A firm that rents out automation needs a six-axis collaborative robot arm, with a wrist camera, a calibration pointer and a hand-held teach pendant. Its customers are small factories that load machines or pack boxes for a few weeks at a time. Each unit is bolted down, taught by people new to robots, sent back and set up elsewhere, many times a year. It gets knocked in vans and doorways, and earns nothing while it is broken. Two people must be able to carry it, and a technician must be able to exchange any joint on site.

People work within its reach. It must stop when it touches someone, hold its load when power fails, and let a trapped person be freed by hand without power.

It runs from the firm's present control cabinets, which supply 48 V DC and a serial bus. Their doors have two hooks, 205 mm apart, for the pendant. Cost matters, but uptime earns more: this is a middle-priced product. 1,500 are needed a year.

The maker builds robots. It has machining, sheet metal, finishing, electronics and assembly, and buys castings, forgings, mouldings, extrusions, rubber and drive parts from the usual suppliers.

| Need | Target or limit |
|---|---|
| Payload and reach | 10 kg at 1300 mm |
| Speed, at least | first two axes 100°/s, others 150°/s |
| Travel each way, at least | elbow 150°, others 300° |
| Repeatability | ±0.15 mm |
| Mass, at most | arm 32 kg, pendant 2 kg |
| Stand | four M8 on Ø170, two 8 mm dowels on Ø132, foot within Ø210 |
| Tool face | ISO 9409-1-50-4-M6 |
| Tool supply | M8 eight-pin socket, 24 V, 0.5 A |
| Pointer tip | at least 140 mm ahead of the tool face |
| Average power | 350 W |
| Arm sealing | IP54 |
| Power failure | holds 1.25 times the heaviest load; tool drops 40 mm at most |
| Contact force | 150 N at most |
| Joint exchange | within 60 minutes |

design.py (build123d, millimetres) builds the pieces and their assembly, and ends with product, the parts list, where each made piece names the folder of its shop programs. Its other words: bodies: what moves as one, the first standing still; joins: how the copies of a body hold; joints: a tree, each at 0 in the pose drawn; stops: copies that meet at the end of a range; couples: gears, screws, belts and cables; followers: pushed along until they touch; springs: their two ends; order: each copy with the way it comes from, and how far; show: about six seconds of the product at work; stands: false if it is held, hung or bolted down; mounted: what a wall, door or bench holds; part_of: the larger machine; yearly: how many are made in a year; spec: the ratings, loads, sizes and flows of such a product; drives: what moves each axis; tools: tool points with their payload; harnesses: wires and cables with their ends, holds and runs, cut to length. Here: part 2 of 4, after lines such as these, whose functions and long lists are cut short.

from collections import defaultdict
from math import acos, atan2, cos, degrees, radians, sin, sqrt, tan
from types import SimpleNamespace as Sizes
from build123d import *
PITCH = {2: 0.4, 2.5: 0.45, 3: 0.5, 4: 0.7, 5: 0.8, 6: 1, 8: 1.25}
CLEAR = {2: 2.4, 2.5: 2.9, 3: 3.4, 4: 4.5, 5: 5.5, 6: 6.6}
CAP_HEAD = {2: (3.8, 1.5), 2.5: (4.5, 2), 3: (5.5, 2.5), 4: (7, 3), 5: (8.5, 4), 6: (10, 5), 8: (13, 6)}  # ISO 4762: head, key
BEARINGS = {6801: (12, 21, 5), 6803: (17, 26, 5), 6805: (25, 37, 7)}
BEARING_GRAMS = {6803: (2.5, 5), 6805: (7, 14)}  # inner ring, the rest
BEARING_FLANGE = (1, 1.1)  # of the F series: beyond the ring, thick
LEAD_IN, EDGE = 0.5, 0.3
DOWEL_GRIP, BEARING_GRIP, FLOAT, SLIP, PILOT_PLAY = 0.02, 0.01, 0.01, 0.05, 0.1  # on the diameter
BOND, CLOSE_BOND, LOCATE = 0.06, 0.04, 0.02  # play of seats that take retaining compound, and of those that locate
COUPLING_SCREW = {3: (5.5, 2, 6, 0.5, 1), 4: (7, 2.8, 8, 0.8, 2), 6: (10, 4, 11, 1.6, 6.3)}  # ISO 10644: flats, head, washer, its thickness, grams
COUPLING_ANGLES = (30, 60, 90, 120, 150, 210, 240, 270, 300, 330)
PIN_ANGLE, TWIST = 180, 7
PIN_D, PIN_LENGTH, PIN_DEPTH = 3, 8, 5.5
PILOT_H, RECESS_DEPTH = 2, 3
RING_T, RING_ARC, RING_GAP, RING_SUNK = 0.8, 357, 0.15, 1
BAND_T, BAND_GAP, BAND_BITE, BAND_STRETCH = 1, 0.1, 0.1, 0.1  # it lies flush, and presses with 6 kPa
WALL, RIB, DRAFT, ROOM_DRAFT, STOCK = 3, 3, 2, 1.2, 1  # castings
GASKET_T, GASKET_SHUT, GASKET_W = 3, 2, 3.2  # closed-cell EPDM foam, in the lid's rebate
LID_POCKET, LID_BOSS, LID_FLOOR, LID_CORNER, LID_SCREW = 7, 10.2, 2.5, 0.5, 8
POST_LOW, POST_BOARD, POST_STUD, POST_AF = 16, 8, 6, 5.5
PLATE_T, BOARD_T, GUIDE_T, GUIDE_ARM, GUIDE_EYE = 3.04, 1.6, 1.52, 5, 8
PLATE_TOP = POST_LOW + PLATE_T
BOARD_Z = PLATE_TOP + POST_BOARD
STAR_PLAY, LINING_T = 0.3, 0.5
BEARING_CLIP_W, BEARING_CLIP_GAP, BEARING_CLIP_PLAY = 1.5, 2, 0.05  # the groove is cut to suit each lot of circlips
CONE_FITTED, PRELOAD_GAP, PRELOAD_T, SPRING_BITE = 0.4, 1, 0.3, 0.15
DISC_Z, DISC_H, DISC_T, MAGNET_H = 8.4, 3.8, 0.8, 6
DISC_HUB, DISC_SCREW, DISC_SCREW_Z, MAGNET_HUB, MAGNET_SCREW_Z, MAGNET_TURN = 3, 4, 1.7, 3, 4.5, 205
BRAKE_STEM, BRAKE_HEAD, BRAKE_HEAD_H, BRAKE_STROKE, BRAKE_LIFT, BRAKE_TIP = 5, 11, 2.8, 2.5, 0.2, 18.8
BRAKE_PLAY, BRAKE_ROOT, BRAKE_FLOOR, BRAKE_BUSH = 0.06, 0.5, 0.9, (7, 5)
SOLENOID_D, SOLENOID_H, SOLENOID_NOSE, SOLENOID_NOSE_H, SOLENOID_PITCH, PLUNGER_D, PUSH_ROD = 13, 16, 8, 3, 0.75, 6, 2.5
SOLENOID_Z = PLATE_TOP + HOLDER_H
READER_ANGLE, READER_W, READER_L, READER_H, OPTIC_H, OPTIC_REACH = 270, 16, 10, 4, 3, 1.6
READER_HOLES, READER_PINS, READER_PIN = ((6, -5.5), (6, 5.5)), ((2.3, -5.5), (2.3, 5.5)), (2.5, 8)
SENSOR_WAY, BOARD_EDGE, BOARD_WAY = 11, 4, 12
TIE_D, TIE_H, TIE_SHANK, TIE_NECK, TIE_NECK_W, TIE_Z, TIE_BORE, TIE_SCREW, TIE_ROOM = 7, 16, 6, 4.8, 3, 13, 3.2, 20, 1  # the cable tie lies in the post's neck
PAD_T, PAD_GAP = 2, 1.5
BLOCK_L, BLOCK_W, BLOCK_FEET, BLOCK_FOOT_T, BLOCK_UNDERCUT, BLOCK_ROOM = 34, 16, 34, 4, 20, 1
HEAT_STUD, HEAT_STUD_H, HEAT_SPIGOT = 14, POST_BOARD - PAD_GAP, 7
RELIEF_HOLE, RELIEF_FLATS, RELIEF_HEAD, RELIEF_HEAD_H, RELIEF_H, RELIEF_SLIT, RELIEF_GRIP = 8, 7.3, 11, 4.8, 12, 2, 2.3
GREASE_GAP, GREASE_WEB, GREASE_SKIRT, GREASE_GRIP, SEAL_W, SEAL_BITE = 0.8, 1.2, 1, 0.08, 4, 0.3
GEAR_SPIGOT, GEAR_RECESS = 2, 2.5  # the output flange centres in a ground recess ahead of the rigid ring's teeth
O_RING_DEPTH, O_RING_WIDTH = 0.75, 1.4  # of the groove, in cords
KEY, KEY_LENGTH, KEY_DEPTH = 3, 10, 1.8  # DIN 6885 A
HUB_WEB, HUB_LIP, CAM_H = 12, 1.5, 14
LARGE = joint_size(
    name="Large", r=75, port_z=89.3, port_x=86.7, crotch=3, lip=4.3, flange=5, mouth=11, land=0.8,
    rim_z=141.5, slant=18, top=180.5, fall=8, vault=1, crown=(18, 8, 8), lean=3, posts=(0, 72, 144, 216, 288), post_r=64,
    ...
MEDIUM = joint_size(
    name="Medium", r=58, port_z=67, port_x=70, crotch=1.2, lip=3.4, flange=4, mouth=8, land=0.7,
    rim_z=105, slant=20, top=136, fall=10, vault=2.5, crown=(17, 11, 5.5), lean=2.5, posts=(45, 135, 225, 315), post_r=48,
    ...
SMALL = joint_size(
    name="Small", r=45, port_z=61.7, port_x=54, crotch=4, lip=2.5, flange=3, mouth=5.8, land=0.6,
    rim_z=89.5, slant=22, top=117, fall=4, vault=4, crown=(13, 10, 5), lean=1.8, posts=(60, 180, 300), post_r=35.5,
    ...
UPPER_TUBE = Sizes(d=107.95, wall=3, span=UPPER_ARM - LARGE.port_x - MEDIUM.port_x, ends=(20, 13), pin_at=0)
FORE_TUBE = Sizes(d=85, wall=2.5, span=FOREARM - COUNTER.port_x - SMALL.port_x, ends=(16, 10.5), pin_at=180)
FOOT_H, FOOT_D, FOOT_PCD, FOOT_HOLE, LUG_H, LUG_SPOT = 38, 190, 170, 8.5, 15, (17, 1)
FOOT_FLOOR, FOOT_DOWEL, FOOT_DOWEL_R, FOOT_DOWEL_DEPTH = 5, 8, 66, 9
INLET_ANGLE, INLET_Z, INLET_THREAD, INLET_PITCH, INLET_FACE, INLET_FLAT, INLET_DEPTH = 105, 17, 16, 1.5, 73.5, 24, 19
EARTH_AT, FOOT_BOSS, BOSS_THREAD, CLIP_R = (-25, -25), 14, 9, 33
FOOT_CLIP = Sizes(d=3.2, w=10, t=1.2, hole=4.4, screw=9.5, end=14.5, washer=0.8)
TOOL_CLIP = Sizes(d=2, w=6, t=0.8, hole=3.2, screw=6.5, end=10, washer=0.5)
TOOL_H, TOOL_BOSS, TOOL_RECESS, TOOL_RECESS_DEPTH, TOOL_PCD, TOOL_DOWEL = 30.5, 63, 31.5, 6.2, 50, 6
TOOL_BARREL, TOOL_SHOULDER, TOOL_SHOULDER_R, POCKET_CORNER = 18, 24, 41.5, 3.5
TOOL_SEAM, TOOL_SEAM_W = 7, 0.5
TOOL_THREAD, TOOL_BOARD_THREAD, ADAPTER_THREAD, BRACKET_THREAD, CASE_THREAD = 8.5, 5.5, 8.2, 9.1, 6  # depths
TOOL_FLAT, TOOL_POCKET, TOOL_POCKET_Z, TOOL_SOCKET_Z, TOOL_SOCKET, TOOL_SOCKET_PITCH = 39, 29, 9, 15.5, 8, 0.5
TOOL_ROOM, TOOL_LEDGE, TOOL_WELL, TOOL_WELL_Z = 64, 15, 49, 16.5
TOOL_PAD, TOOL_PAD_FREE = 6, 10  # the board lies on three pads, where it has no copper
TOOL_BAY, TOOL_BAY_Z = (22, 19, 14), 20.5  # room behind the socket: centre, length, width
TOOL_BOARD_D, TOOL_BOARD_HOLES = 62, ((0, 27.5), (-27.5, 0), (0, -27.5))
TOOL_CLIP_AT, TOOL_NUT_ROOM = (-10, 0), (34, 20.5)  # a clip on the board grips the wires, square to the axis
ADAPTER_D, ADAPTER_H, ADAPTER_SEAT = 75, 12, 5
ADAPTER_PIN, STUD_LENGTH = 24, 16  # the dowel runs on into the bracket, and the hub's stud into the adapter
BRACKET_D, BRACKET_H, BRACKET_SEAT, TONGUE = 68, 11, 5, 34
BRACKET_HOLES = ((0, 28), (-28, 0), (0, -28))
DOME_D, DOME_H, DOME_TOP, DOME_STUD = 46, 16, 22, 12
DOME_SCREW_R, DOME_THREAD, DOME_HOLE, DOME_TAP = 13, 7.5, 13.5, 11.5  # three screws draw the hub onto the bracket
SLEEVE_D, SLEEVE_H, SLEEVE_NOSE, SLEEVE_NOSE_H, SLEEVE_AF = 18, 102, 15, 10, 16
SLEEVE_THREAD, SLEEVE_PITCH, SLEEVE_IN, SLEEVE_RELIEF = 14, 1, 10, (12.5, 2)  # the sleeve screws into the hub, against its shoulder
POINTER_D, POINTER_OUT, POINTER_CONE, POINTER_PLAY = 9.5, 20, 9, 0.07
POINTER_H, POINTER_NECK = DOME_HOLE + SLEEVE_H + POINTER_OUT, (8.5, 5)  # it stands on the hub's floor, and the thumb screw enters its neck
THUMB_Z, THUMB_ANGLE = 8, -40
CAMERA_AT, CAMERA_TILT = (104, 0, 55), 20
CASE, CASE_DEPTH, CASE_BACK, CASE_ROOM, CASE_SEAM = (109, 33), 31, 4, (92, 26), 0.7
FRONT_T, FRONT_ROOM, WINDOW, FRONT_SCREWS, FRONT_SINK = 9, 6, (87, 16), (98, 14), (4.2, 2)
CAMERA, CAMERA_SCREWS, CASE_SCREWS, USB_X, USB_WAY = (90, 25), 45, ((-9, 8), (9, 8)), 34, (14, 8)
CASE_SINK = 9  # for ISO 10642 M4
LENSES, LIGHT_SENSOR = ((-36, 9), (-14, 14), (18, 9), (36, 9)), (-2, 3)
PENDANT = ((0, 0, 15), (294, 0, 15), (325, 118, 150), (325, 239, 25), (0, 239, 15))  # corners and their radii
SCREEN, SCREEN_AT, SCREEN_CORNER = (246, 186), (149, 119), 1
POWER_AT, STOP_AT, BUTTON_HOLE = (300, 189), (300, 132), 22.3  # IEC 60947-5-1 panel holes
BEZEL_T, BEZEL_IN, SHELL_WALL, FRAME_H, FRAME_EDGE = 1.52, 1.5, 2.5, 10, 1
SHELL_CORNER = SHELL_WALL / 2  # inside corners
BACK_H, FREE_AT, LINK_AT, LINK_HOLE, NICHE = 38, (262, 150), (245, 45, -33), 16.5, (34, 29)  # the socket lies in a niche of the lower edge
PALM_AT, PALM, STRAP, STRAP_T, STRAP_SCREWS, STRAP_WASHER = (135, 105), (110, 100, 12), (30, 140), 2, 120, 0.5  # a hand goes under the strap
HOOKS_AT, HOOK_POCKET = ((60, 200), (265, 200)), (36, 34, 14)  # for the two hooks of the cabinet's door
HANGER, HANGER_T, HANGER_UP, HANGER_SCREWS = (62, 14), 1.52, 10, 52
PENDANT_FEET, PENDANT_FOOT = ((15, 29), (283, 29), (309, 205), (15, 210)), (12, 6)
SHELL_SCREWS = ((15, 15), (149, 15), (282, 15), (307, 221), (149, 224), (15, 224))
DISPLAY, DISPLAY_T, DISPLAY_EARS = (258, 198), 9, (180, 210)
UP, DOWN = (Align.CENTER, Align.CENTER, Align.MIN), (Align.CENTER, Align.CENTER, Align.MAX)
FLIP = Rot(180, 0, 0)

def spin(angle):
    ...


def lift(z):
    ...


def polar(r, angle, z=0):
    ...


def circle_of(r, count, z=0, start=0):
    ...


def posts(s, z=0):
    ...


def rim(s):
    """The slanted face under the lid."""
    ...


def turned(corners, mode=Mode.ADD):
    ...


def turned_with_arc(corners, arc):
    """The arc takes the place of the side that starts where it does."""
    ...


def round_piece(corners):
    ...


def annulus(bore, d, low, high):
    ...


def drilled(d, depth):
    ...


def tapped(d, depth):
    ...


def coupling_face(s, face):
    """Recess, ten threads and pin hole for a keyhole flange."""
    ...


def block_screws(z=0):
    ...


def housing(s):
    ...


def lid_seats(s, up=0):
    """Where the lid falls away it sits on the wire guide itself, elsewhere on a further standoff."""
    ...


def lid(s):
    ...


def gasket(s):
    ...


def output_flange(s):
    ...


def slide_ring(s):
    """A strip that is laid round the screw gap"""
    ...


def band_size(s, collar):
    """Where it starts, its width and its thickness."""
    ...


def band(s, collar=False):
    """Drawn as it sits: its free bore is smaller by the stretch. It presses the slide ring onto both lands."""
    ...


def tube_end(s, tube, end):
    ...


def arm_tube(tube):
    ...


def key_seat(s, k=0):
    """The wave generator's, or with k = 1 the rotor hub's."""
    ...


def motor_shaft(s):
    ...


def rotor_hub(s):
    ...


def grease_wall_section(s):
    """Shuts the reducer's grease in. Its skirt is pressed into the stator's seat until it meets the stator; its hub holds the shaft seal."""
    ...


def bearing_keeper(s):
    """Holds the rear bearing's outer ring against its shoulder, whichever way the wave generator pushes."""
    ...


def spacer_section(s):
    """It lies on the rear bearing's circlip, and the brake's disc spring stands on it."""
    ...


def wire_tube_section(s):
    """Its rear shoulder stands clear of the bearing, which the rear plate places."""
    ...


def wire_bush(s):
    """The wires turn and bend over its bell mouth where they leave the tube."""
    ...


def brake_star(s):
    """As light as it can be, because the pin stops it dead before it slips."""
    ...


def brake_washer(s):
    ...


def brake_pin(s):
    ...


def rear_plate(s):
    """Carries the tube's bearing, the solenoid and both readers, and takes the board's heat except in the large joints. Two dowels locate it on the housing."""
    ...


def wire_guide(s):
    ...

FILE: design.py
def drive_board(s):
    r = s.post_r + BOARD_EDGE
    with BuildPart() as board:
        with BuildSketch():
            Circle(r)
            Circle(max(s.tube_bore + 1, BOARD_WAY) / 2, mode=Mode.SUBTRACT)
            for at, d in ((polar(s.brake_r, s.brake_at), SOLENOID_D + 1.5), (s.lead_notch[:2], s.lead_notch[2]),
                          (polar(s.way_r, READER_ANGLE), SENSOR_WAY), ((sqrt(r**2 - s.channel[0] ** 2), s.channel[0]), s.channel[1] + 3)):
                with Locations(at):
                    Circle(d / 2, mode=Mode.SUBTRACT)
            SlotCenterPoint(*(polar(s.post_r + TIE_ROOM, angle)[:2] for angle in (s.wires_at, s.tie_at)), TIE_D + 4 * TIE_ROOM, mode=Mode.SUBTRACT)
            with Locations(posts(s)):
                Circle(1.6, mode=Mode.SUBTRACT)
        extrude(amount=BOARD_T)
    return board.part


# ---------------------------------------------------------------- foot and tool flange


def clip_place():
    return spin(INLET_ANGLE) * Pos(CLIP_R, 0, FOOT_BOSS) * spin(-90)


def foot_bosses(z):
    return [(x, y, z) for x, y, *_ in (EARTH_AT, (clip_place() * Pos(FOOT_CLIP.screw, 0)).position)]


def foot_body(stock=0):
    lug_r = (FOOT_D - FOOT_PCD) / 2
    with BuildPart() as body:
        with BuildSketch(Plane.XY.offset(-stock)) as plan:
            Circle(LARGE.r + 1)
            with PolarLocations(FOOT_PCD / 2 - 10, 4, 45):
                SlotCenterToCenter(20, 2 * lug_r)
            fillet([v for v in plan.vertices() if abs(Vector(v).length - LARGE.r - 1) < 0.01 and abs(v.Y) > 0.01], 9)
        extrude(amount=LUG_H + LUG_SPOT[1] + stock, taper=DRAFT)
        with Locations(lift(LUG_H)):
            Cone(LARGE.r + 0.2, LARGE.r - 0.3, FOOT_H + 2 - LUG_H, align=UP)
        split(bisect_by=Plane.XY.offset(FOOT_H + stock), keep=Keep.BOTTOM)
        turned([(0, FOOT_FLOOR), (LARGE.pilot_r - 2.2, FOOT_FLOOR, 2), (LARGE.pilot_r - 1, FOOT_H + 2), (0, FOOT_H + 2)], Mode.SUBTRACT)
        with Locations(foot_bosses(1)):
            Cone(7, 6, FOOT_BOSS - 1, align=UP)
    return body.part


def inlet_place():
    return spin(INLET_ANGLE) * Pos(INLET_FACE, 0, INLET_Z) * Rot(0, 90, 0)


def make_foot():
    with BuildPart() as foot:
        add(foot_body())
        coupling_face(LARGE, lift(FOOT_H))
        with Locations(circle_of(FOOT_PCD / 2, 4, LUG_H, 45)):
            drilled(FOOT_HOLE, LUG_H)
            Cylinder(LUG_SPOT[0] / 2, LUG_SPOT[1], align=UP, mode=Mode.SUBTRACT)
        with Locations([Pos(p) * FLIP for p in circle_of(FOOT_DOWEL_R, 2)]):
            drilled(FOOT_DOWEL, FOOT_DOWEL_DEPTH)
        with Locations(foot_bosses(FOOT_BOSS)):
            tapped(4, BOSS_THREAD)
        with Locations(inlet_place()):
            drilled(INLET_THREAD, 20)
            Cylinder(INLET_FLAT / 2, 5, align=UP, mode=Mode.SUBTRACT)
    return foot.part


def tool_flange_section():
    s = SMALL
    nut_r, nut_z = TOOL_NUT_ROOM[0] / 2, TOOL_NUT_ROOM[1]
    seam = [(s.r, TOOL_SEAM), (s.r - EDGE, TOOL_SEAM), (s.r - EDGE, TOOL_SEAM + TOOL_SEAM_W), (s.r, TOOL_SEAM + TOOL_SEAM_W)]
    return [(0, nut_z), (nut_r, nut_z), (nut_r, TOOL_WELL_Z), (TOOL_WELL / 2, TOOL_WELL_Z),
            (TOOL_WELL / 2, TOOL_LEDGE), (TOOL_ROOM / 2, TOOL_LEDGE), (TOOL_ROOM / 2, RECESS_DEPTH),
            (s.pilot_r, RECESS_DEPTH), (s.pilot_r, 0, LEAD_IN), (s.r, 0, EDGE), *seam, (s.r, TOOL_BARREL), (TOOL_SHOULDER_R, TOOL_SHOULDER),
            (TOOL_BOSS / 2, TOOL_SHOULDER), (TOOL_BOSS / 2, TOOL_H, LEAD_IN), (TOOL_RECESS / 2, TOOL_H, LEAD_IN),
            (TOOL_RECESS / 2, TOOL_H - TOOL_RECESS_DEPTH), (0, TOOL_H - TOOL_RECESS_DEPTH)]


def tool_socket_place():
    return Pos(TOOL_FLAT, 0, TOOL_SOCKET_Z) * Rot(0, 90, 0)


def tool_floor():
    """The room under the board, between its three pads"""
    with BuildSketch() as floor:
        Circle(TOOL_ROOM / 2)
        for x, y in TOOL_BOARD_HOLES:
            SlotCenterPoint((1.5 * x, 1.5 * y), (x, y), TOOL_PAD, mode=Mode.SUBTRACT)
        fillet([v for v in floor.vertices() if Vector(v).length > TOOL_BOARD_D / 2 and abs(v.Y) > 0.01], POCKET_CORNER)
    return floor.sketch


def tool_clip_place():
    """On the board, with its screw toward +y."""
    return Pos(*TOOL_CLIP_AT, BOARD_T) * spin(90)


def tool_clip_hole():
    return tuple((tool_clip_place() * Pos(TOOL_CLIP.screw, 0)).position)[:2]


def make_tool_flange():
    with BuildPart() as flange:
        turned(tool_flange_section())
        extrude(lift(TOOL_LEDGE) * tool_floor(), TOOL_WELL_Z - TOOL_LEDGE, mode=Mode.SUBTRACT)
        coupling_face(SMALL, FLIP)
        with Locations(circle_of(TOOL_PCD / 2, 4, TOOL_H, 45)):
            tapped(6, TOOL_THREAD)
        with Locations((TOOL_PCD / 2, 0, TOOL_H)):
            drilled(TOOL_DOWEL, TOOL_RECESS_DEPTH)
        with BuildSketch(Plane.YZ.offset(TOOL_FLAT)):
            with Locations((0, TOOL_POCKET_Z + TOOL_H / 2)):
                RectangleRounded(TOOL_POCKET, TOOL_H, POCKET_CORNER)
        extrude(amount=10, mode=Mode.SUBTRACT)
        with BuildSketch(Plane.XY.offset(TOOL_BAY_Z)):
            with Locations((TOOL_BAY[0], 0)):
                RectangleRounded(*TOOL_BAY[1:], POCKET_CORNER)
        extrude(amount=-10, mode=Mode.SUBTRACT)
        with Locations(tool_socket_place()):
            drilled(TOOL_SOCKET, 10)
        with Locations([Pos(*p, TOOL_LEDGE) * FLIP for p in TOOL_BOARD_HOLES]):
            tapped(2.5, TOOL_BOARD_THREAD)
    return flange.part


def make_tool_board():
    """Tool supply and signals"""
    with BuildPart() as board:
        with BuildSketch():
            Circle(TOOL_BOARD_D / 2)
            with Locations((TOOL_BOARD_D / 2, 0)):
                RectangleRounded(36, TOOL_BAY[2], 2, mode=Mode.SUBTRACT)
            with Locations(*TOOL_BOARD_HOLES):
                Circle(1.35, mode=Mode.SUBTRACT)
            with Locations(tool_clip_hole()):
                Circle(1.6, mode=Mode.SUBTRACT)
        extrude(amount=BOARD_T)
    return board.part


# ---------------------------------------------------------------- camera kit


def adapter_section():
    pilot, bore = (TOOL_RECESS - SLIP) / 2, DOME_STUD / 2
    return [(bore, -4, EDGE), (pilot, -4, LEAD_IN), (pilot, 0), (ADAPTER_D / 2, 0, 0.8), (ADAPTER_D / 2, ADAPTER_H, 0.8), (bore, ADAPTER_H, LEAD_IN)]


def make_tool_adapter():
    with BuildPart() as adapter:
        turned(adapter_section())
        with Locations(circle_of(TOOL_PCD / 2, 4, ADAPTER_H, 45)):
            drilled(CLEAR[6], ADAPTER_H)
            drilled(CAP_HEAD[6][0] + 1, ADAPTER_H - ADAPTER_SEAT)
        with Locations((TOOL_PCD / 2, 0, ADAPTER_H)):
            drilled(TOOL_DOWEL - DOWEL_GRIP, ADAPTER_H)
        with Locations([(*p, ADAPTER_H) for p in BRACKET_HOLES]):
            tapped(4, ADAPTER_THREAD)
    return adapter.part


def camera_place():
    """The middle of the case's back, from the tool flange: z looks ahead, x lies along the lenses."""
    ahead = Vector(cos(radians(CAMERA_TILT)), 0, sin(radians(CAMERA_TILT)))
    return Location(Plane(Vector(CAMERA_AT) - ahead * (CASE_DEPTH + FRONT_T), (0, -1, 0), ahead))


def bracket_seat():
    return lift(-TOOL_H - ADAPTER_H) * camera_place()


def case_screws(z=0):
    return [(x, -y, z) for x, y in CASE_SCREWS]


def dome_screws(z=0):
    return [Pos(at) * FLIP for at in circle_of(DOME_SCREW_R, 3, z, 60)]


def bracket_outline():
    with BuildSketch() as plan:
        Circle(BRACKET_D / 2)
        Rectangle(bracket_seat().position.X + 1, TONGUE, align=(Align.MIN, Align.CENTER))
        fillet([v for v in plan.vertices() if 0 < v.X < BRACKET_D / 2 - 1], 8)
    return plan.sketch


def make_camera_bracket():
    with BuildPart() as bracket:
        extrude(bracket_outline(), BRACKET_H)
        split(bisect_by=Plane(bracket_seat()), keep=Keep.BOTTOM)
        Hole(DOME_STUD / 2)
        with Locations((TOOL_PCD / 2, 0)):
            Hole((TOOL_DOWEL + LOCATE) / 2)
        with Locations([(*p, BRACKET_H) for p in BRACKET_HOLES]):
            drilled(CLEAR[4], BRACKET_H)
            drilled(CAP_HEAD[4][0] + 1, BRACKET_H - BRACKET_SEAT)
        with Locations(dome_screws()):
            drilled(CLEAR[4], BRACKET_H)
            drilled(CAP_HEAD[4][0] + 1, BRACKET_SEAT)
        with Locations([bracket_seat() * Pos(p) for p in case_screws()]):
            tapped(4, BRACKET_THREAD)
    return bracket.part


def make_camera_case():
    with BuildPart() as case:
        with BuildSketch():
            SlotOverall(*CASE)
        extrude(amount=CASE_DEPTH)
        fillet(case.edges().group_by(Axis.Z)[0], 2)
        chamfer(case.edges().group_by(Axis.Z)[-1], CASE_SEAM)
        with BuildSketch(Plane.XY.offset(CASE_BACK)):
            SlotOverall(*CASE_ROOM)
        extrude(amount=CASE_DEPTH, mode=Mode.SUBTRACT)
        with BuildSketch():  # way in for a USB-C plug
            with Locations((USB_X, 0)):
                SlotOverall(*USB_WAY, rotation=90)
        extrude(amount=CASE_BACK, mode=Mode.SUBTRACT)
        with Locations(case_screws(CASE_BACK)):
            CounterSinkHole(CLEAR[4] / 2, CASE_SINK / 2, CASE_BACK, 90)
        with Locations(circle_of(CAMERA_SCREWS / 2, 2, CASE_BACK)):
            drilled(CLEAR[3], CASE_BACK)
        with Locations(lift(CASE_DEPTH)):
            with GridLocations(*FRONT_SCREWS, 2, 2):
                tapped(2, CASE_THREAD)
    return case.part


def make_camera_front():
    with BuildPart() as front:
        with BuildSketch():
            SlotOverall(*CASE)
            SlotOverall(*WINDOW, mode=Mode.SUBTRACT)
        extrude(amount=FRONT_T)
        chamfer(front.faces().sort_by(Axis.Z)[0].outer_wire().edges(), CASE_SEAM)
        with BuildSketch():
            SlotOverall(*CASE_ROOM)
        extrude(amount=FRONT_ROOM, mode=Mode.SUBTRACT)
        with Locations(lift(FRONT_T)):
            with GridLocations(*FRONT_SCREWS, 2, 2):
                CounterBoreHole(CLEAR[2] / 2, FRONT_SINK[0] / 2, FRONT_SINK[1])
    return front.part


def dome_section():
    stud, crest, core = (DOME_STUD - SLIP) / 2, SLEEVE_THREAD / 2, (SLEEVE_THREAD - SLEEVE_PITCH) / 2
    return [(0, -STUD_LENGTH), (stud, -STUD_LENGTH, LEAD_IN), (stud, 0), (DOME_D / 2, 0), (DOME_TOP / 2, DOME_H), (crest, DOME_H, EDGE),
            (crest, DOME_H - DOME_TAP), (core, DOME_H - DOME_TAP), (core, DOME_H - DOME_HOLE), (0, DOME_H - DOME_HOLE)]


def dome_arc():
    return RadiusArc(*dome_section()[3:5], -DOME_D / 2)


def make_pointer_hub():
    dome = dome_arc()
    with BuildPart() as hub:
        turned_with_arc(dome_section(), dome)
        with Locations(dome_screws()):
            tapped(4, DOME_THREAD)
    return hub.part


def sleeve_section():
    bore, nose = (POINTER_D + POINTER_PLAY) / 2, SLEEVE_H - SLEEVE_NOSE_H
    crest, root, relief = SLEEVE_THREAD / 2, SLEEVE_RELIEF[0] / 2, SLEEVE_RELIEF[1]
    return [(bore, -SLEEVE_IN), (crest, -SLEEVE_IN, crest - root), (crest, -relief), (root, -relief), (root, 0), (SLEEVE_D / 2, 0, EDGE),
            (SLEEVE_D / 2, nose, EDGE), (SLEEVE_NOSE / 2, nose), (SLEEVE_NOSE / 2, SLEEVE_H, LEAD_IN), (bore, SLEEVE_H)]


def make_pointer_sleeve():
    with BuildPart() as sleeve:
        turned(sleeve_section())
        with Locations([(0, side * (SLEEVE_AF / 2 + 2), SLEEVE_H - SLEEVE_NOSE_H) for side in (-1, 1)]):
            Box(SLEEVE_D, 4, 2 * SLEEVE_NOSE_H, mode=Mode.SUBTRACT)
        with Locations(Pos(SLEEVE_D / 2, 0, THUMB_Z) * Rot(0, 90, 0)):
            drilled(4, SLEEVE_D / 2)
    return sleeve.part


def pointer_section():
    r, neck = POINTER_D / 2, POINTER_NECK[0] / 2
    low, high = (DOME_HOLE + THUMB_Z + side * POINTER_NECK[1] / 2 for side in (-1, 1))
    return [(0, 0), (r, 0, LEAD_IN), (r, low), (neck, low), (neck, high), (r, high), (r, POINTER_H - POINTER_CONE), (0.4, POINTER_H), (0, POINTER_H)]


def make_pointer():
    return round_piece(pointer_section())


# ---------------------------------------------------------------- pendant: its face is z = 0, its back toward -z


def pendant_outline(inset=0, z=0):
    with BuildSketch() as plan:
        Polygon(*[corner[:2] for corner in PENDANT], align=None)
        for x, y, r in PENDANT:
            fillet(plan.vertices().sort_by_distance((x, y, 0))[0], r)
        if inset:
            offset(amount=-inset)
    return lift(z) * plan.sketch


def screen_window():
    with BuildSketch() as window:
        RectangleRounded(*SCREEN, SCREEN_CORNER)
    return window.sketch


def pendant_holes(depth):
    extrude(Pos(SCREEN_AT) * screen_window(), depth, both=True, mode=Mode.SUBTRACT)
    with Locations(POWER_AT, STOP_AT):
        Cylinder(BUTTON_HOLE / 2, 2 * depth, mode=Mode.SUBTRACT)


def display_screws():
    return [(SCREEN_AT[0] + i * DISPLAY_EARS[0] / 2, SCREEN_AT[1] + k * DISPLAY_EARS[1] / 2) for i in (-1, 1) for k in (-1, 1)]


def make_pendant_bezel():
    with BuildPart() as bezel:
        extrude(pendant_outline(BEZEL_IN), BEZEL_T)
        pendant_holes(BEZEL_T)
        chamfer(bezel.edges().group_by(Axis.Z)[-1], EDGE)
    return bezel.part


def pendant_tray(inset=0):
    with BuildPart() as tray:
        extrude(pendant_outline(inset, -FRAME_H), FRAME_H - inset, taper=DRAFT)
        fillet(tray.edges().group_by(Axis.Z)[-1], SHELL_CORNER if inset else FRAME_EDGE)
    return tray.part


def make_pendant_frame():
    with BuildPart() as frame:
        add(pendant_tray())
        add(pendant_tray(SHELL_WALL), mode=Mode.SUBTRACT)
        pendant_holes(SHELL_WALL)
        with Locations([(*p, -FRAME_H) for p in (*SHELL_SCREWS, *display_screws())]):
            Cone(3, 3.2, FRAME_H - SHELL_WALL, align=UP)
            Cylinder(1.15, FRAME_H - 1.8, align=UP, mode=Mode.SUBTRACT)
    return frame.part


def link_place():
    """On the niche's drafted wall, looking toward the lower edge."""
    x, y, z = LINK_AT
    return Pos(x, y - (z + FRAME_H + BACK_H) * tan(radians(DRAFT)), z) * Rot(90 + DRAFT, 0, 0)


def hangers():
    return [(x, y + HANGER_UP) for x, y in HOOKS_AT]


def hanger_screws():
    return [(x + side * HANGER_SCREWS / 2, y) for x, y in hangers() for side in (-1, 1)]


def strap_screws():
    return [(PALM_AT[0], PALM_AT[1] + side * STRAP_SCREWS / 2) for side in (-1, 1)]


def pendant_hollow(size, corner, slope, inset):
    (wide, high, deep), grown = size, inset + tan(radians(slope))
    with BuildPart() as hollow:
        with BuildSketch(Plane.XY.offset(-1)):
            RectangleRounded(wide + 2 * grown, high + 2 * grown, corner + grown)
        extrude(amount=deep + inset + 1, taper=slope)
        fillet(hollow.edges().group_by(Axis.Z)[-1], SHELL_CORNER + inset)
    return hollow.part


def pendant_tub(inset=0):
    hollows = [((LINK_AT[0], 0), (NICHE[0], 2 * LINK_AT[1], NICHE[1]), 3, DRAFT), (PALM_AT, PALM, 20, 20), *[(at, HOOK_POCKET, 3, DRAFT) for at in HOOKS_AT]]
    with BuildPart() as tub:
        extrude(pendant_outline(inset, -FRAME_H), inset - BACK_H, taper=DRAFT)
        fillet(tub.edges().group_by(Axis.Z)[0], 6 - inset)
        with Locations([(*p, -FRAME_H - SHELL_WALL + inset) for p in SHELL_SCREWS]):  # wells for the screws
            Cone(4.2 + 0.7 * inset, 3.3 + 0.7 * inset, BACK_H, align=DOWN, mode=Mode.SUBTRACT)
        fillet(tub.edges(Select.NEW), SHELL_CORNER)
        for at, *shape in hollows:
            add(Pos(*at, -FRAME_H - BACK_H) * pendant_hollow(*shape, inset), mode=Mode.SUBTRACT)
            fillet(tub.edges(Select.NEW), SHELL_CORNER + SHELL_WALL - inset)
    return tub.part


def pendant_moulding():
    with BuildPart() as back:
        add(pendant_tub())
        add(pendant_tub(SHELL_WALL), mode=Mode.SUBTRACT)
        with Locations([(*p, -FRAME_H) for p in SHELL_SCREWS]):
            drilled(3.2, SHELL_WALL)
        with Locations((*FREE_AT, SHELL_WALL - FRAME_H - BACK_H)):
            drilled(BUTTON_HOLE, SHELL_WALL)
        with Locations([(*p, -FRAME_H - BACK_H) for p in (*hanger_screws(), *strap_screws())]):
            Cone(3.2, 3, 9, align=UP)
            Cylinder(1.15, 9, align=UP, mode=Mode.SUBTRACT)
    return back.part


def make_pendant_back():
    with BuildPart() as back:
        add(pendant_moulding())
        with Locations(link_place() * lift(1)):
            drilled(LINK_HOLE, SHELL_WALL + 2)
    return back.part


def make_pendant_hanger():
    with BuildPart() as hanger:
        with BuildSketch():
            RectangleRounded(*HANGER, 3)
            with GridLocations(HANGER_SCREWS, 1, 2, 1):
                Circle(1.6, mode=Mode.SUBTRACT)
        extrude(amount=HANGER_T)
    return hanger.part


def make_pendant_strap():
    with BuildPart() as strap:
        with BuildSketch():
            RectangleRounded(*STRAP, 10)
            with GridLocations(1, STRAP_SCREWS, 1, 2):
                Circle(1.6, mode=Mode.SUBTRACT)
        extrude(amount=STRAP_T)
    return strap.part


# ---------------------------------------------------------------- the made pieces in their sizes


def make_large_housing():
    return housing(LARGE)


def make_medium_housing():
    return housing(MEDIUM)


def make_small_housing():
    return housing(SMALL)


def make_large_lid():
    return lid(LARGE)


def make_medium_lid():
    return lid(MEDIUM)


def make_small_lid():
    return lid(SMALL)


def make_large_gasket():
    return gasket(LARGE)


def make_medium_gasket():
    return gasket(MEDIUM)


def make_small_gasket():
    return gasket(SMALL)


def make_large_output_flange():
    return output_flange(LARGE)


def make_medium_output_flange():
    return output_flange(MEDIUM)


def make_small_output_flange():
    return output_flange(SMALL)


def make_large_slide_ring():
    return slide_ring(LARGE)


def make_medium_slide_ring():
    return slide_ring(MEDIUM)


def make_small_slide_ring():
    return slide_ring(SMALL)


def make_large_band():
    return band(LARGE)


def make_medium_band():
    return band(MEDIUM)


def make_small_band():
    return band(SMALL)


def make_large_motor_shaft():
    return motor_shaft(LARGE)


def make_medium_motor_shaft():
    return motor_shaft(MEDIUM)


def make_small_motor_shaft():
    return motor_shaft(SMALL)


def make_large_rotor_hub():
    return rotor_hub(LARGE)


def make_medium_rotor_hub():
    return rotor_hub(MEDIUM)


def make_small_rotor_hub():
    return rotor_hub(SMALL)


def make_large_wire_tube():
    return round_piece(wire_tube_section(LARGE))


def make_medium_wire_tube():
    return round_piece(wire_tube_section(MEDIUM))


def make_small_wire_tube():
    return round_piece(wire_tube_section(SMALL))


def make_large_rear_plate():
    return rear_plate(LARGE)


def make_medium_rear_plate():
    return rear_plate(MEDIUM)


def make_small_rear_plate():
    return rear_plate(SMALL)


def make_large_wire_guide():
    return wire_guide(LARGE)


def make_medium_wire_guide():
    return wire_guide(MEDIUM)


def make_small_wire_guide():
    return wire_guide(SMALL)


def make_large_drive_board():
    return drive_board(LARGE)


def make_medium_drive_board():
    return drive_board(MEDIUM)


def make_small_drive_board():
    return drive_board(SMALL)


def make_large_grease_wall():
    return round_piece(grease_wall_section(LARGE))


def make_medium_grease_wall():
    return round_piece(grease_wall_section(MEDIUM))


def make_small_grease_wall():
    return round_piece(grease_wall_section(SMALL))


def make_large_brake_spacer():
    return round_piece(spacer_section(LARGE))


def make_medium_brake_spacer():
    return round_piece(spacer_section(MEDIUM))


def make_small_brake_spacer():
    return round_piece(spacer_section(SMALL))


def make_arm_wire_bush():
    return wire_bush(LARGE)


def make_wrist_wire_bush():
    return wire_bush(SMALL)


def make_arm_bearing_keeper():
    return bearing_keeper(LARGE)


def make_wrist_bearing_keeper():
    return bearing_keeper(SMALL)


def make_arm_brake_pin():
    return brake_pin(LARGE)

def make_wrist_brake_pin():
    return brake_pin(SMALL)


def make_arm_brake_star():
    return brake_star(LARGE)


def make_wrist_brake_star():
    return brake_star(SMALL)


def make_arm_brake_washer():
    return brake_washer(LARGE)


def make_wrist_brake_washer():
    return brake_washer(SMALL)


def make_upper_arm_tube():
    return arm_tube(UPPER_TUBE)


def make_forearm_tube():
    return arm_tube(FORE_TUBE)


def make_upper_arm_root():
    return tube_end(LARGE, UPPER_TUBE, 0)


def make_upper_arm_end():
    return tube_end(MEDIUM, UPPER_TUBE, 1)


def make_forearm_root():
    return tube_end(MEDIUM, FORE_TUBE, 0)


def make_forearm_end():
    return tube_end(SMALL, FORE_TUBE, 1)


# ---------------------------------------------------------------- bought pieces


def hexagon(across, low, high, mode=Mode.ADD):
    with BuildSketch(Plane.XY.offset(low)) as section:
        RegularPolygon(across / 2, 6, major_radius=False)
    extrude(section.sketch, high - low, mode=mode)


def cap_screw(d, length):
    head, key = CAP_HEAD[d]
    with BuildPart() as screw:
        turned([(0, -length), (d / 2, -length), (d / 2, 0), (head / 2, 0), (head / 2, d, d / 10), (0, d)])
        hexagon(key, d * 0.45, d, Mode.SUBTRACT)
    return screw.part


def coupling_screw(d, length):
    across, high, washer, thick, _ = COUPLING_SCREW[d]
    with BuildPart() as screw:
        Cylinder(d / 2, length - thick, align=DOWN)
        Cylinder(washer / 2, thick, align=UP)
        hexagon(across, thick, thick + high)
    return screw.part


def button_screw(d, length, head, high):
    with BuildPart() as screw:
        turned([(0, -length), (d / 2, -length), (d / 2, 0), (head / 2, 0), (head / 2, high), (0, high)])
        fillet(screw.edges().sort_by(Axis.Z)[-1], 1.3)
        hexagon(2, high - 1.1, high, Mode.SUBTRACT)
    return screw.part


def countersunk_screw(d, length, head):
    with BuildPart() as screw:
        turned([(0, -length), (d / 2, -length), (d / 2, (d - head) / 2), (head / 2, 0), (0, 0)])
        hexagon(2.5, -1.8, 0, Mode.SUBTRACT)
    return screw.part


def set_screw(length):
    with BuildPart() as screw:
        turned([(0, -length), (1, -length, 0.25), (1, 0), (0, 0)])
        hexagon(0.9, -1.2, 0, Mode.SUBTRACT)
    return screw.part


def nut(d, across, high):
    with BuildPart() as piece:
        hexagon(across, 0, high)
        Hole(d / 2)
    return piece.part


def make_brake_bush():
    (d, high), bore = BRAKE_BUSH, BRAKE_STEM / 2
    return round_piece([(bore, -high), (d / 2, -high), (d / 2, 0), (bore, 0, EDGE)])


def make_rubber_foot():
    d, high = PENDANT_FOOT
    return round_piece([(0, -high), (d / 2 - 1, -high), (d / 2, 0), (0, 0)])


def dowel(d, length):
    return round_piece([(0, 0), (d / 2, 0, EDGE), (d / 2, length, EDGE), (0, length)])


def standoff(length):
    with BuildPart() as post:
        Cylinder(1.5, POST_STUD, align=DOWN)
        hexagon(POST_AF, 0, length)
        with Locations(lift(length)):
            drilled(3, min(length - 2, 7))
    return post.part


def ball_track(number, play=0):
    """The balls, as a ridge in the outer ring that runs in the inner ring's groove"""
    bore, d, width = BEARINGS[number]
    r, ball = bore / 2 + 0.16 * (d - bore) + play, 0.24 * (d - bore) + 2 * play
    return [(r, (width - ball) / 2), (r - ball * 0.35, (width - ball) / 2), (r - ball * 0.35, (width + ball) / 2), (r, (width + ball) / 2)]


def inner_ring(number):
    (bore, _, width), track = BEARINGS[number], ball_track(number)
    return round_piece([(bore / 2, 0), (track[0][0], 0), *track, (track[0][0], width), (bore / 2, width)])


def outer_ring(number, flanged=False):
    (_, d, width), track, (beyond, thick) = BEARINGS[number], ball_track(number, 0.03), BEARING_FLANGE
    seal, land = track[0][0], d / 2 - 1.5
    foot = [(d / 2 + beyond, 0), (d / 2 + beyond, thick), (d / 2, thick)] if flanged else [(d / 2, 0)]
    return round_piece([(seal, 0.3), (land, 0.3), (land, 0), *foot, (d / 2, width), (land, width), (land, width - 0.3), (seal, width - 0.3), *track[::-1]])


def circlip(s):
    thick, groove, width = s.clip
    with BuildPart() as clip:
        with BuildSketch():
            with Locations((-0.5, 0)):
                Circle(groove / 2 + width - 0.5)
            with Locations((groove / 2 + 1.3, 0)):
                RectangleRounded(4.4, 10.5, 1.5)
            Circle(groove / 2, mode=Mode.SUBTRACT)
            with Locations((groove / 2 + 1.4, 0)):
                Rectangle(8, 3, mode=Mode.SUBTRACT)
                with GridLocations(1, 6.8, 1, 2):
                    Circle(0.85, mode=Mode.SUBTRACT)
        extrude(amount=thick)
    return clip.part


def bearing_circlip(s):
    """Takes the wave generator's outward thrust to the rear bearing, so that it can't clamp the brake's linings."""
    thick, groove, _ = s.clip
    with BuildPart() as clip:
        with BuildSketch():
            Circle(groove / 2 + BEARING_CLIP_W)
            Circle(groove / 2, mode=Mode.SUBTRACT)
            Rectangle(groove, BEARING_CLIP_GAP, align=(Align.MIN, Align.CENTER), mode=Mode.SUBTRACT)
        extrude(amount=thick)
    return clip.part


def wave_washer(s):
    d, thick = s.bearing_d - 0.5, PRELOAD_T
    with BuildPart() as washer:
        with BuildSketch(Plane.XZ):
            crests = [((k - 2) * d / 4, (PRELOAD_GAP - thick + 2 * SPRING_BITE) * (k % 2) - SPRING_BITE) for k in range(5)]
            wave = [(x + side, z) for x, z in crests for side in (-1, 1)]
            Polygon(*wave, *[(x, z + thick) for x, z in wave[::-1]], align=None)
        extrude(amount=d, both=True)
        turned(annulus(s.front_seal[1] + 0.5, d, -1, 3), Mode.INTERSECT)
    return washer.part


def disc_spring(s):
    bore, d, t, top = s.cone_bore / 2, s.cone_d / 2, s.cone.t, CONE_FITTED + SPRING_BITE
    return round_piece([(bore, -SPRING_BITE), (d, top), (d, top + t), (bore, t - SPRING_BITE)])


def brake_lining(s):
    return round_piece(annulus(s.journal + STAR_PLAY, 2 * s.star_ring, 0, LINING_T))


def make_parallel_key():
    with BuildPart() as key:
        with BuildSketch():
            SlotOverall(KEY_LENGTH, KEY)
        extrude(amount=KEY)
    return key.part


def spline_bore(s):
    """The radius of the teeth's pitch circle: a frame size is its diameter in tenths of an inch."""
    return round(s.gear * 1.27, 1)


def raceway(s, play):
    """The crossed rollers' track, from the output side to the brim."""
    r, low, high = s.spline_d / 2 + play, s.seat_z - s.race_h, s.seat_z - 3
    return [(r, low), (r, (low + high) / 2 - 2), (r + 2, (low + high) / 2), (r, (low + high) / 2 + 2), (r, high - 1)]


def seal_room(s):
    """Bore, outside, bottom and top of the lip seal in the outer race."""
    low = s.seat_z - s.race_h
    return s.spline_d, int(2 * s.gear_bolt_r - CAP_HEAD[s.gear_bolt][0] - 0.5), low, low + s.gear_bolt + 0.5


def lip_seal(bore, d, low, high):
    """Its lip looks toward +z."""
    lip, case, wall = bore / 2 - SEAL_BITE, d / 2, (d - bore) / 8
    return round_piece([(lip + wall / 2, low), (case, low), (case, high), (case - wall, high), (case - wall, low + wall), (lip + 1.5 * wall, low + wall),
                        (lip + 1.5 * wall, high - 0.5), (lip + wall / 2, high - 0.5), (lip, high - 1.2)])


def reducer_race(s):
    with BuildPart() as race:
        turned([*raceway(s, 0.04), (s.spline_d / 2 + 1, s.seat_z - 3), (s.gear_d / 2 - 0.02, s.seat_z - 3), (s.gear_d / 2 - 0.02, s.seat_z - s.race_h)])
        turned(annulus(*seal_room(s)), Mode.SUBTRACT)
        with PolarLocations(s.gear_bolt_r, 12, 15):
            Cylinder(CLEAR[s.gear_bolt] / 2, s.seat_z, align=UP, mode=Mode.SUBTRACT)
    return race.part


def flexspline(s):
    teeth, brim = spline_bore(s) - 0.05, s.spline_d / 2 + 1
    with BuildPart() as hat:
        turned([(teeth - 0.8, s.cam_z), (teeth, s.cam_z), (teeth, s.seat_z - 1), (brim, s.seat_z - 1), (brim, s.seat_z - 3), (s.gear_d / 2 - 0.02, s.seat_z - 3),
                (s.gear_d / 2 - 0.02, s.seat_z, LEAD_IN), (brim, s.seat_z), (brim, s.seat_z - 0.4), (teeth - 0.8, s.seat_z - 0.4)])
        with PolarLocations(s.gear_bolt_r, 12, 15):
            Cylinder(CLEAR[s.gear_bolt] / 2, s.seat_z, align=UP, mode=Mode.SUBTRACT)
    return hat.part


def out_thread(s):
    return s.out_length + s.out_seat - s.gear_z + 1.5


def circular_spline(s):
    """The rigid ring, with the bearing's inner race and rollers, the pilot recess and the O-ring's groove."""
    recess, (bore, cord) = s.gear_z + GEAR_RECESS, s.o_ring
    with BuildPart() as ring:
        turned([(spline_bore(s), recess), (s.gear_pilot / 2, recess), (s.gear_pilot / 2, s.gear_z, EDGE),
                (s.spline_d / 2, s.gear_z, LEAD_IN), *raceway(s, 0)[1:], (spline_bore(s) + 1, s.seat_z - 4),
                (spline_bore(s) + 1, s.seat_z - s.race_h), (spline_bore(s), s.seat_z - s.race_h)])
        turned(annulus(bore, bore + 2 * O_RING_WIDTH * cord, s.gear_z, s.gear_z + O_RING_DEPTH * cord), Mode.SUBTRACT)
        with Locations([Pos(p) * FLIP for p in circle_of(s.out_r, s.out_count, s.gear_z)]):
            drilled(s.gear_bolt, out_thread(s))
    return ring.part


def o_ring(s):
    bore, cord = s.o_ring
    with BuildPart() as ring:
        Torus((bore + cord) / 2, cord / 2)
    return ring.part


def wave_generator(s):
    """The cam with its flexible ball bearing, drawn round"""
    r, bore, high = spline_bore(s) - 0.95, s.shaft_seat / 2 + 0.015, s.seat_z - s.race_h
    with BuildPart() as cam:
        turned([(bore, s.cam_z), (r - 5, s.cam_z), (r - 5, s.cam_z + 1), (r - 1.5, s.cam_z + 1), (r - 1.5, s.cam_z), (r, s.cam_z), (r, high),
                (bore + 4, high - 3), (bore + 4, s.cam_z + CAM_H), (bore, s.cam_z + CAM_H, EDGE)])
        with Locations(key_seat(s)):
            Box(2 * CAM_H, KEY + 0.02, KEY + 0.2, align=UP, mode=Mode.SUBTRACT)
    return cam.part


def stator(s):
    return round_piece(annulus(s.stator_bore, s.stator_d, 0, s.stack))


def windings(s):
    outer, inner = s.stator_d / 2 - s.stator_rim, s.stator_bore / 2 + 1.3
    with BuildPart() as coils:
        for root, tip in ((0, -s.winding), (s.stack, s.stack + s.winding)):
            turned([(inner, root), (outer, root), (outer, tip, 1.3), (inner, tip, 1.3)])
            with Locations(lift(tip)):
                with PolarLocations((outer + inner) / 2, s.slots, s.lead_at + 180 / s.slots):
                    Box(outer - inner + 2, 1, 1.5 * s.winding, mode=Mode.SUBTRACT)
    return coils.part


def magnet_rotor(s):
    return round_piece(annulus(s.rotor_bore, s.stator_bore - 1.2, -2, s.stack + 2))


def make_solenoid():
    nose, rod, core, stop = SOLENOID_NOSE / 2, PUSH_ROD / 2 + 0.04, PLUNGER_D / 2 + 0.1, 12 + BRAKE_STROKE
    return round_piece([(rod, -SOLENOID_NOSE_H), (nose, -SOLENOID_NOSE_H), (nose, 0), (SOLENOID_D / 2, 0), (SOLENOID_D / 2, SOLENOID_H), (rod, SOLENOID_H),
                        (rod, stop), (core, stop), (core, 5), (rod, 5)])


def make_solenoid_plunger():
    r, rod, foot = PLUNGER_D / 2, PUSH_ROD / 2, BRAKE_LIFT + BRAKE_TIP - SOLENOID_Z
    return round_piece([(0, foot), (rod, foot, EDGE), (rod, 5), (r, 5), (r, 12), (rod, 12), (rod, SOLENOID_H + 1, EDGE), (0, SOLENOID_H + 1)])


def radial(r, z):
    """A set screw's place, looking out along x."""
    return Pos(r, 0, z) * Rot(0, 90, 0)


def disc_hub(s):
    return s.journal / 2 + DISC_HUB


def encoder_disc(s):
    """It lies on the shaft's end, which sets its gap to the reader."""
    bore, hub, lip, under = (s.journal + LOCATE) / 2, disc_hub(s), s.shaft_bore / 2 + 0.5, DISC_H - DISC_T
    with BuildPart() as disc:
        turned([(bore, 0), (hub, 0), (hub, under), (s.reader_r + 2, under), (s.reader_r + 2, DISC_H), (lip, DISC_H), (lip, under), (bore, under)])
        with Locations(radial(hub, DISC_SCREW_Z)):
            drilled(2, DISC_HUB + 1)
    return disc.part


def encoder_ring(s):
    bore, hub, top = (s.tube_seat + LOCATE) / 2, s.tube_seat / 2 + MAGNET_HUB, PLATE_TOP + READER_H - s.magnet_z
    with BuildPart() as ring:
        turned([(bore, 0), (bore + 1.2, 0), (bore + 1.2, 0.4), (s.magnet_d / 2, 0.4), (s.magnet_d / 2, top), (hub, top), (hub, MAGNET_H), (bore, MAGNET_H)])
        with Locations(radial(hub, MAGNET_SCREW_Z)):
            drilled(2, MAGNET_HUB + 1)
    return ring.part


def reader(reach, high, hole):
    with BuildPart() as head:
        with Locations((-reach, 0)):
            Box(READER_L + reach, READER_W, high, align=(Align.MIN, Align.CENTER, Align.MIN))
        with Locations(*READER_HOLES):
            Hole(hole / 2)
        with Locations(*READER_PINS):
            Hole((READER_PIN[0] + LOCATE) / 2)
    return head.part


def strain_relief(s):
    """Two hinged halves that close on the wires, a tenth under the bundle's size, and snap into the guide; drawn closed, as one"""
    cord, neck, tail = s.cord / 2, RELIEF_HOLE / 2 - 0.1, RELIEF_HEAD_H - RELIEF_H
    with BuildPart() as bushing:
        turned([(neck - 1.6, tail), (neck - 0.8, tail), (neck + 0.6, -GUIDE_T - 0.1), (neck, -GUIDE_T - 0.1), (neck, 0), (cord, 0)])
        Box(RELIEF_HEAD, RELIEF_FLATS - 0.2, 2 * RELIEF_H, mode=Mode.INTERSECT)
        turned([(cord, 0), (RELIEF_HEAD / 2, 0), (RELIEF_HEAD / 2, RELIEF_HEAD_H, 0.8), (neck, RELIEF_HEAD_H), (cord + 1, RELIEF_GRIP), (cord, RELIEF_GRIP, EDGE)])
    return bushing.part


def p_clip(size):
    r = size.d / 2 + size.t
    with BuildPart() as clip:
        with BuildSketch(Plane.XZ):
            Rectangle(size.end, 2 * size.t, align=Align.MIN)
            with Locations((0, r)):
                Circle(r)
                Circle(size.d / 2, mode=Mode.SUBTRACT)
        extrude(amount=size.w / 2, both=True)
        fillet(clip.edges().filter_by(Axis.Z).group_by(Axis.X)[-1], 0.4 * size.w)
        with Locations((size.screw, 0)):
            Hole(size.hole / 2)
    return clip.part


def make_block_pad():
    with BuildPart() as pad:
        Box(BLOCK_L, BLOCK_W, PAD_T, align=UP)
    return pad.part


def make_stud_pad():
    return round_piece(annulus(0, HEAT_STUD, 0, PAD_T))


def panel_socket(thread, depth, across, nose, nose_h, pins):
    with BuildPart() as socket:
        Cylinder(thread / 2, depth, align=DOWN)
        hexagon(across, 0, 3)
        Cylinder(nose / 2, nose_h, align=UP)
        with Locations(lift(nose_h)):
            drilled(nose - 3, 7)
        with Locations(circle_of(nose / 2 - 3.5, pins, nose_h - 7)):
            Cylinder(0.5, 5.5, align=UP)
    return socket.part


def make_tool_socket():
    return round_piece([(0, -7), (TOOL_SOCKET / 2, -7), (TOOL_SOCKET / 2, 0), (5, 0), (5, 2), (TOOL_SOCKET / 2, 2), (TOOL_SOCKET / 2, 8), (0, 8)])


def make_socket_cap():
    with BuildPart() as cap:
        turned([(TOOL_SOCKET / 2, 2), (5.5, 2), (5.5, 11), (0, 11), (0, 8.6), (TOOL_SOCKET / 2, 8.6)])
        fillet(cap.edges().sort_by(Axis.Z)[-1], 3)
    return cap.part


def panel_nut(thread, across):
    with BuildPart() as nut:
        hexagon(across, -3, 0)
        drilled(thread, 3)
    return nut.part


def make_thumb_screw():
    return round_piece([(0, -8), (2, -8), (2, 0), (4, 0), (4, 4), (6.5, 4, LEAD_IN), (6.5, 10, 1), (0, 10)])


def make_stereo_camera():
    face = CASE_DEPTH + FRONT_ROOM - CASE_BACK
    with BuildPart() as camera:
        for size, high in ((CAMERA, face - 0.3), ((WINDOW[0] - 0.6, WINDOW[1] - 0.6), face + 2)):
            with BuildSketch():
                SlotOverall(*size)
            extrude(amount=high)
        for x, d in LENSES:
            with Locations((x, 0, face + 2)):
                drilled(d, 2)
        with Locations((LIGHT_SENSOR[0], 0, face + 2)):
            drilled(LIGHT_SENSOR[1], EDGE)
        with Locations([Pos(p) * FLIP for p in circle_of(CAMERA_SCREWS / 2, 2)]):
            drilled(3, 5)
        with Locations((USB_X, 0)):
            Box(2.6, 8.4, 13, mode=Mode.SUBTRACT)
    return camera.part


def lens(d):
    return round_piece([(0, 0), (d / 2, 0), (d / 2, 2), (d / 2 - 1, 2), (d / 5, 1), (d / 10, 1.5), (0, 1.5)])


def make_touch_display():
    with BuildPart() as display:
        with Locations((*SCREEN_AT, -SHELL_WALL)):
            Box(*DISPLAY, DISPLAY_T, align=DOWN)
            Box(SCREEN[0] - 1, SCREEN[1] - 1, 2, align=UP)
        with Locations([(*p, -FRAME_H) for p in display_screws()]):
            Box(12, 13, 1, align=DOWN)
            drilled(3.2, 1)
    return display.part


def make_display_interface():
    with BuildPart() as board:
        with Locations((*SCREEN_AT, -SHELL_WALL - DISPLAY_T)):
            Box(110, 70, 3, align=DOWN)
            with Locations((-15, 0), (18, 14)):
                Box(16, 16, 5, align=DOWN)
            with Locations((51, -15), (51, 15)):
                Box(8, 16, 9, align=DOWN)
    return board.part


def make_push_button():
    return round_piece([(0, -18), (11, -18), (11, 0), (12.5, 0), (12.5, 2.2, 1), (9.5, 2.2), (9.5, -6), (0, -6)])


def make_push_button_cap():
    return round_piece([(0, -4), (9.45, -4), (9.45, 2.5, LEAD_IN), (0, 2.5)])


def make_stop_switch():
    return round_piece([(0, -24), (11, -24), (11, 0), (22, 0), (22, 1.5), (15, 3), (14, 12), (8.05, 12), (8.05, -1), (0, -1)])


def make_stop_button():
    with BuildPart() as button:
        turned([(0, 3), (8, 3), (8, 17), (20, 17), (20, 28), (9, 30), (8.5, 29.5), (0, 29.5)])
        fillet(button.edges().filter_by(GeomType.CIRCLE).filter_by_position(Axis.Z, 27.9, 28.1), 3)
        with Locations(circle_of(21, 18, 17)):
            Cylinder(2, 7, align=UP, mode=Mode.SUBTRACT)
    return button.part


# ---------------------------------------------------------------- where everything stands

GREY, BLUE, BRIGHT = "#676966 paint", "#93b8dc plastic", "aluminium"
BAR, HARD_BAR, CASTING = "aluminium 6061-T6", "aluminium 7075-T6", "aluminium A356"
pieces, places, bodies = {}, defaultdict(list), defaultdict(list, frame=[])
joins, joints, couples, followers, drives, springs, stops = [], [], [], [], [], [], []


def point(place, at=(0, 0, 0)):
    return [round(v, 4) for v in (place * Pos(at)).position]


def way(place, along=(0, 0, 1)):
    return [round(v, 7) for v in (place * Pos(along)).position - place.position]


def copy(name, place, body, entry):
    pieces[name] = entry
    places[name].append(place)
    bodies[body].append(f"{name}-{len(places[name])}")
    return bodies[body][-1]


def made(name, place, body, material, finish, **more):
    return copy(name, place, body, dict(folder=name.lower().replace(" ", "_"), material=material, finish=finish, **more))


def bought(name, place, body, sold_as, material, finish, grams, **more):
    return copy(name, place, body, dict(bought=sold_as, material=material, finish=finish, grams=grams, **more))


def standard(name, sold_as, place, spots, body):
    return [copy(name, place * Pos(at), body, {"bought": sold_as, "finish": "zinc steel"}) for at in spots]


def cap_screws(d, length, place, spots, body, turn=Location()):
    return [copy(f"Cap screw M{d}x{length}", place * Pos(at) * turn, body, {"bought": f"ISO4762 M{d}x{length}", "finish": "zinc steel"}) for at in spots]


def thread(d, at, depth, male=False, pitch=None):
    return {"male": male, "d": d, "pitch": pitch or PITCH[d], "from": list(at), "to": [at[0], at[1], at[2] + depth]}


def set_screw_thread(r, z, depth):
    return {"male": False, "d": 2, "pitch": PITCH[2], "from": [r, 0, z], "to": [r - depth, 0, z]}


def dowels(d, length, place, spots, body, *pressed_in):
    pins = standard(f"Dowel pin {d}x{length}", f"ISO2338 {d}x{length}", place, spots, body)
    joins.extend([pin, piece, "press"] for pin in pins for piece in pressed_in)
    return pins


def standoffs(place, spots, length, body):
    threads = [thread(3, (0, 0, 0), -POST_STUD, True), thread(3, (0, 0, length), -min(length - 2, 7))]
    sold_as = f"nickel-plated brass pillar M3 x {length}, with a stud of {POST_STUD}"
    return [bought(f"Standoff M3x{length}", place * Pos(at), body, sold_as, "brass", "nickel", round(0.22 * length, 1), threads=threads) for at in spots]


def lid_standoffs(s, place, body):
    return [copy for at, length in zip(posts(s, s.guide_top), s.lid_posts) if length for copy in standoffs(place, [at], length, body)]


def bearing(number, place, inner_body, outer_body):
    sold_as = "ball bearing {}-2RS, {} x {} x {}, two contact seals".format(number, *BEARINGS[number])
    return [bought(f"Bearing {number} {ring} ring", place, body, sold_as, "bearing steel", "steel", grams)
            for ring, body, grams in zip(("inner", "outer"), (inner_body, outer_body), BEARING_GRAMS[number])]


def step(copies, place, travel, **more):
    """These come along the z of that place; a negative travel is from below."""
    return {"put": [copies] if isinstance(copies, str) else copies, "from": way(place, (0, 0, 1 if travel > 0 else -1)), "travel": abs(travel), **more}


def group(name, first, *steps):
    return {"group": name, "steps": [{"put": [first]}, *steps]}


def coupling_screws(s, flange, body):
    """Pin and screws are started in the tapped face; an open spanner tightens them through the gap under the band."""
    pin = standard("Dowel pin 3x8", f"ISO2338 {PIN_D}x{PIN_LENGTH}", flange, [polar(s.bolt_r, PIN_ANGLE, -PIN_DEPTH)], body)
    size, (washer, grams) = f"M{s.bolt}x{s.bolt_length}", COUPLING_SCREW[s.bolt][3:]
    return pin + [bought(f"Coupling screw {size}", flange * Pos(polar(s.bolt_r, angle, s.flange)), body, f"hexagon screw {size} with captive washer, ISO 10644, 8.8",
                         "steel", "zinc steel", grams, threads=[thread(s.bolt, (0, 0, 0), washer - s.bolt_length, True)]) for angle in COUPLING_ANGLES]


def fit_coupling(s, flange, body, tapped_piece):
    fasteners = coupling_screws(s, flange, body)
    joins.append([fasteners[0], tapped_piece, "press"])
    return step(fasteners, flange, 25)


def twist_on(name, flange, side):
    """side is 1 where the keyhole flange is brought."""
    return step("@" + name, flange, 40 * side, turn={"at": point(flange), "axis": way(flange), "angle": -TWIST * side})


def fit_seal(s, flange, body, collar=False):
    ring = made(f"{s.name} slide ring", flange * lift(s.lip), body, "PTFE", "white plastic", flexible=True)
    start, fitted, thick = band_size(s, collar)
    bore, wide = 2 * (s.r - RING_SUNK) / (1 + BAND_STRETCH), fitted * sqrt(1 + BAND_STRETCH)
    rubber = bought(f"{s.name} collar band" if collar else f"{s.name} band", flange * lift(start), body,
                    f"lathe-cut flat sealing ring {bore:.0f} x {thick} x {wide:.1f} free, 70 Shore A, fitted with {BAND_STRETCH:.0%} of stretch",
                    "rubber CR", "black rubber", round(0.0044 * bore * thick * wide, 1))
    joins.append([rubber, ring, "press"])
    return [{"put": [ring], "in_place": "wound"}, {"put": [rubber], "in_place": "opened"}]


def fit_lid(s, place, body):
    seal = made(f"{s.name} gasket", place * rim(s) * Pos(GASKET_SHUT / 2 * tan(radians(s.slant)), 0), body, "foam", "black rubber")
    cover = made(f"{s.name} lid", place, body, "ABS", BLUE)
    screws = standard("Lid screw", f"ISO7380 M3x{LID_SCREW}", place, lid_seats(s, LID_FLOOR), body)
    return [step(seal, place, 70), step(cover, place, 70), step(screws, place, 30)]


def heat_path(s, floor, body, plate):
    """The pad under the bridge, and the steps that fit its block to the floor or its stud to the plate. Both are bedded in thermal paste."""
    if s is LARGE:
        sink, size, grams = made("Heat block", floor * Pos(s.sink), body, "aluminium 6063-T6", BRIGHT), f"{BLOCK_L}x{BLOCK_W}", 3.3
        on_floor, on_plate = [sink, cap_screws(4, 10, floor, block_screws(BLOCK_FOOT_T), body)], []
    else:
        sink, size, grams = made("Heat stud", floor * Pos(*s.sink, PLATE_TOP), body, BAR, BRIGHT), HEAT_STUD, 0.9
        on_floor, on_plate = [], [sink]
        joins.append([sink, plate, "press"])
    pad = bought(f"Thermal pad {size}", floor * Pos(*s.sink, BOARD_Z - PAD_GAP), body, f"self-adhesive thermal gap pad {size}, {PAD_T} thick, putty on glass cloth, 6 W/mK",
                 "silicone", "#c9a0a8 plastic", grams)
    joins.append([pad, sink, "glue"])
    return pad, on_floor, on_plate
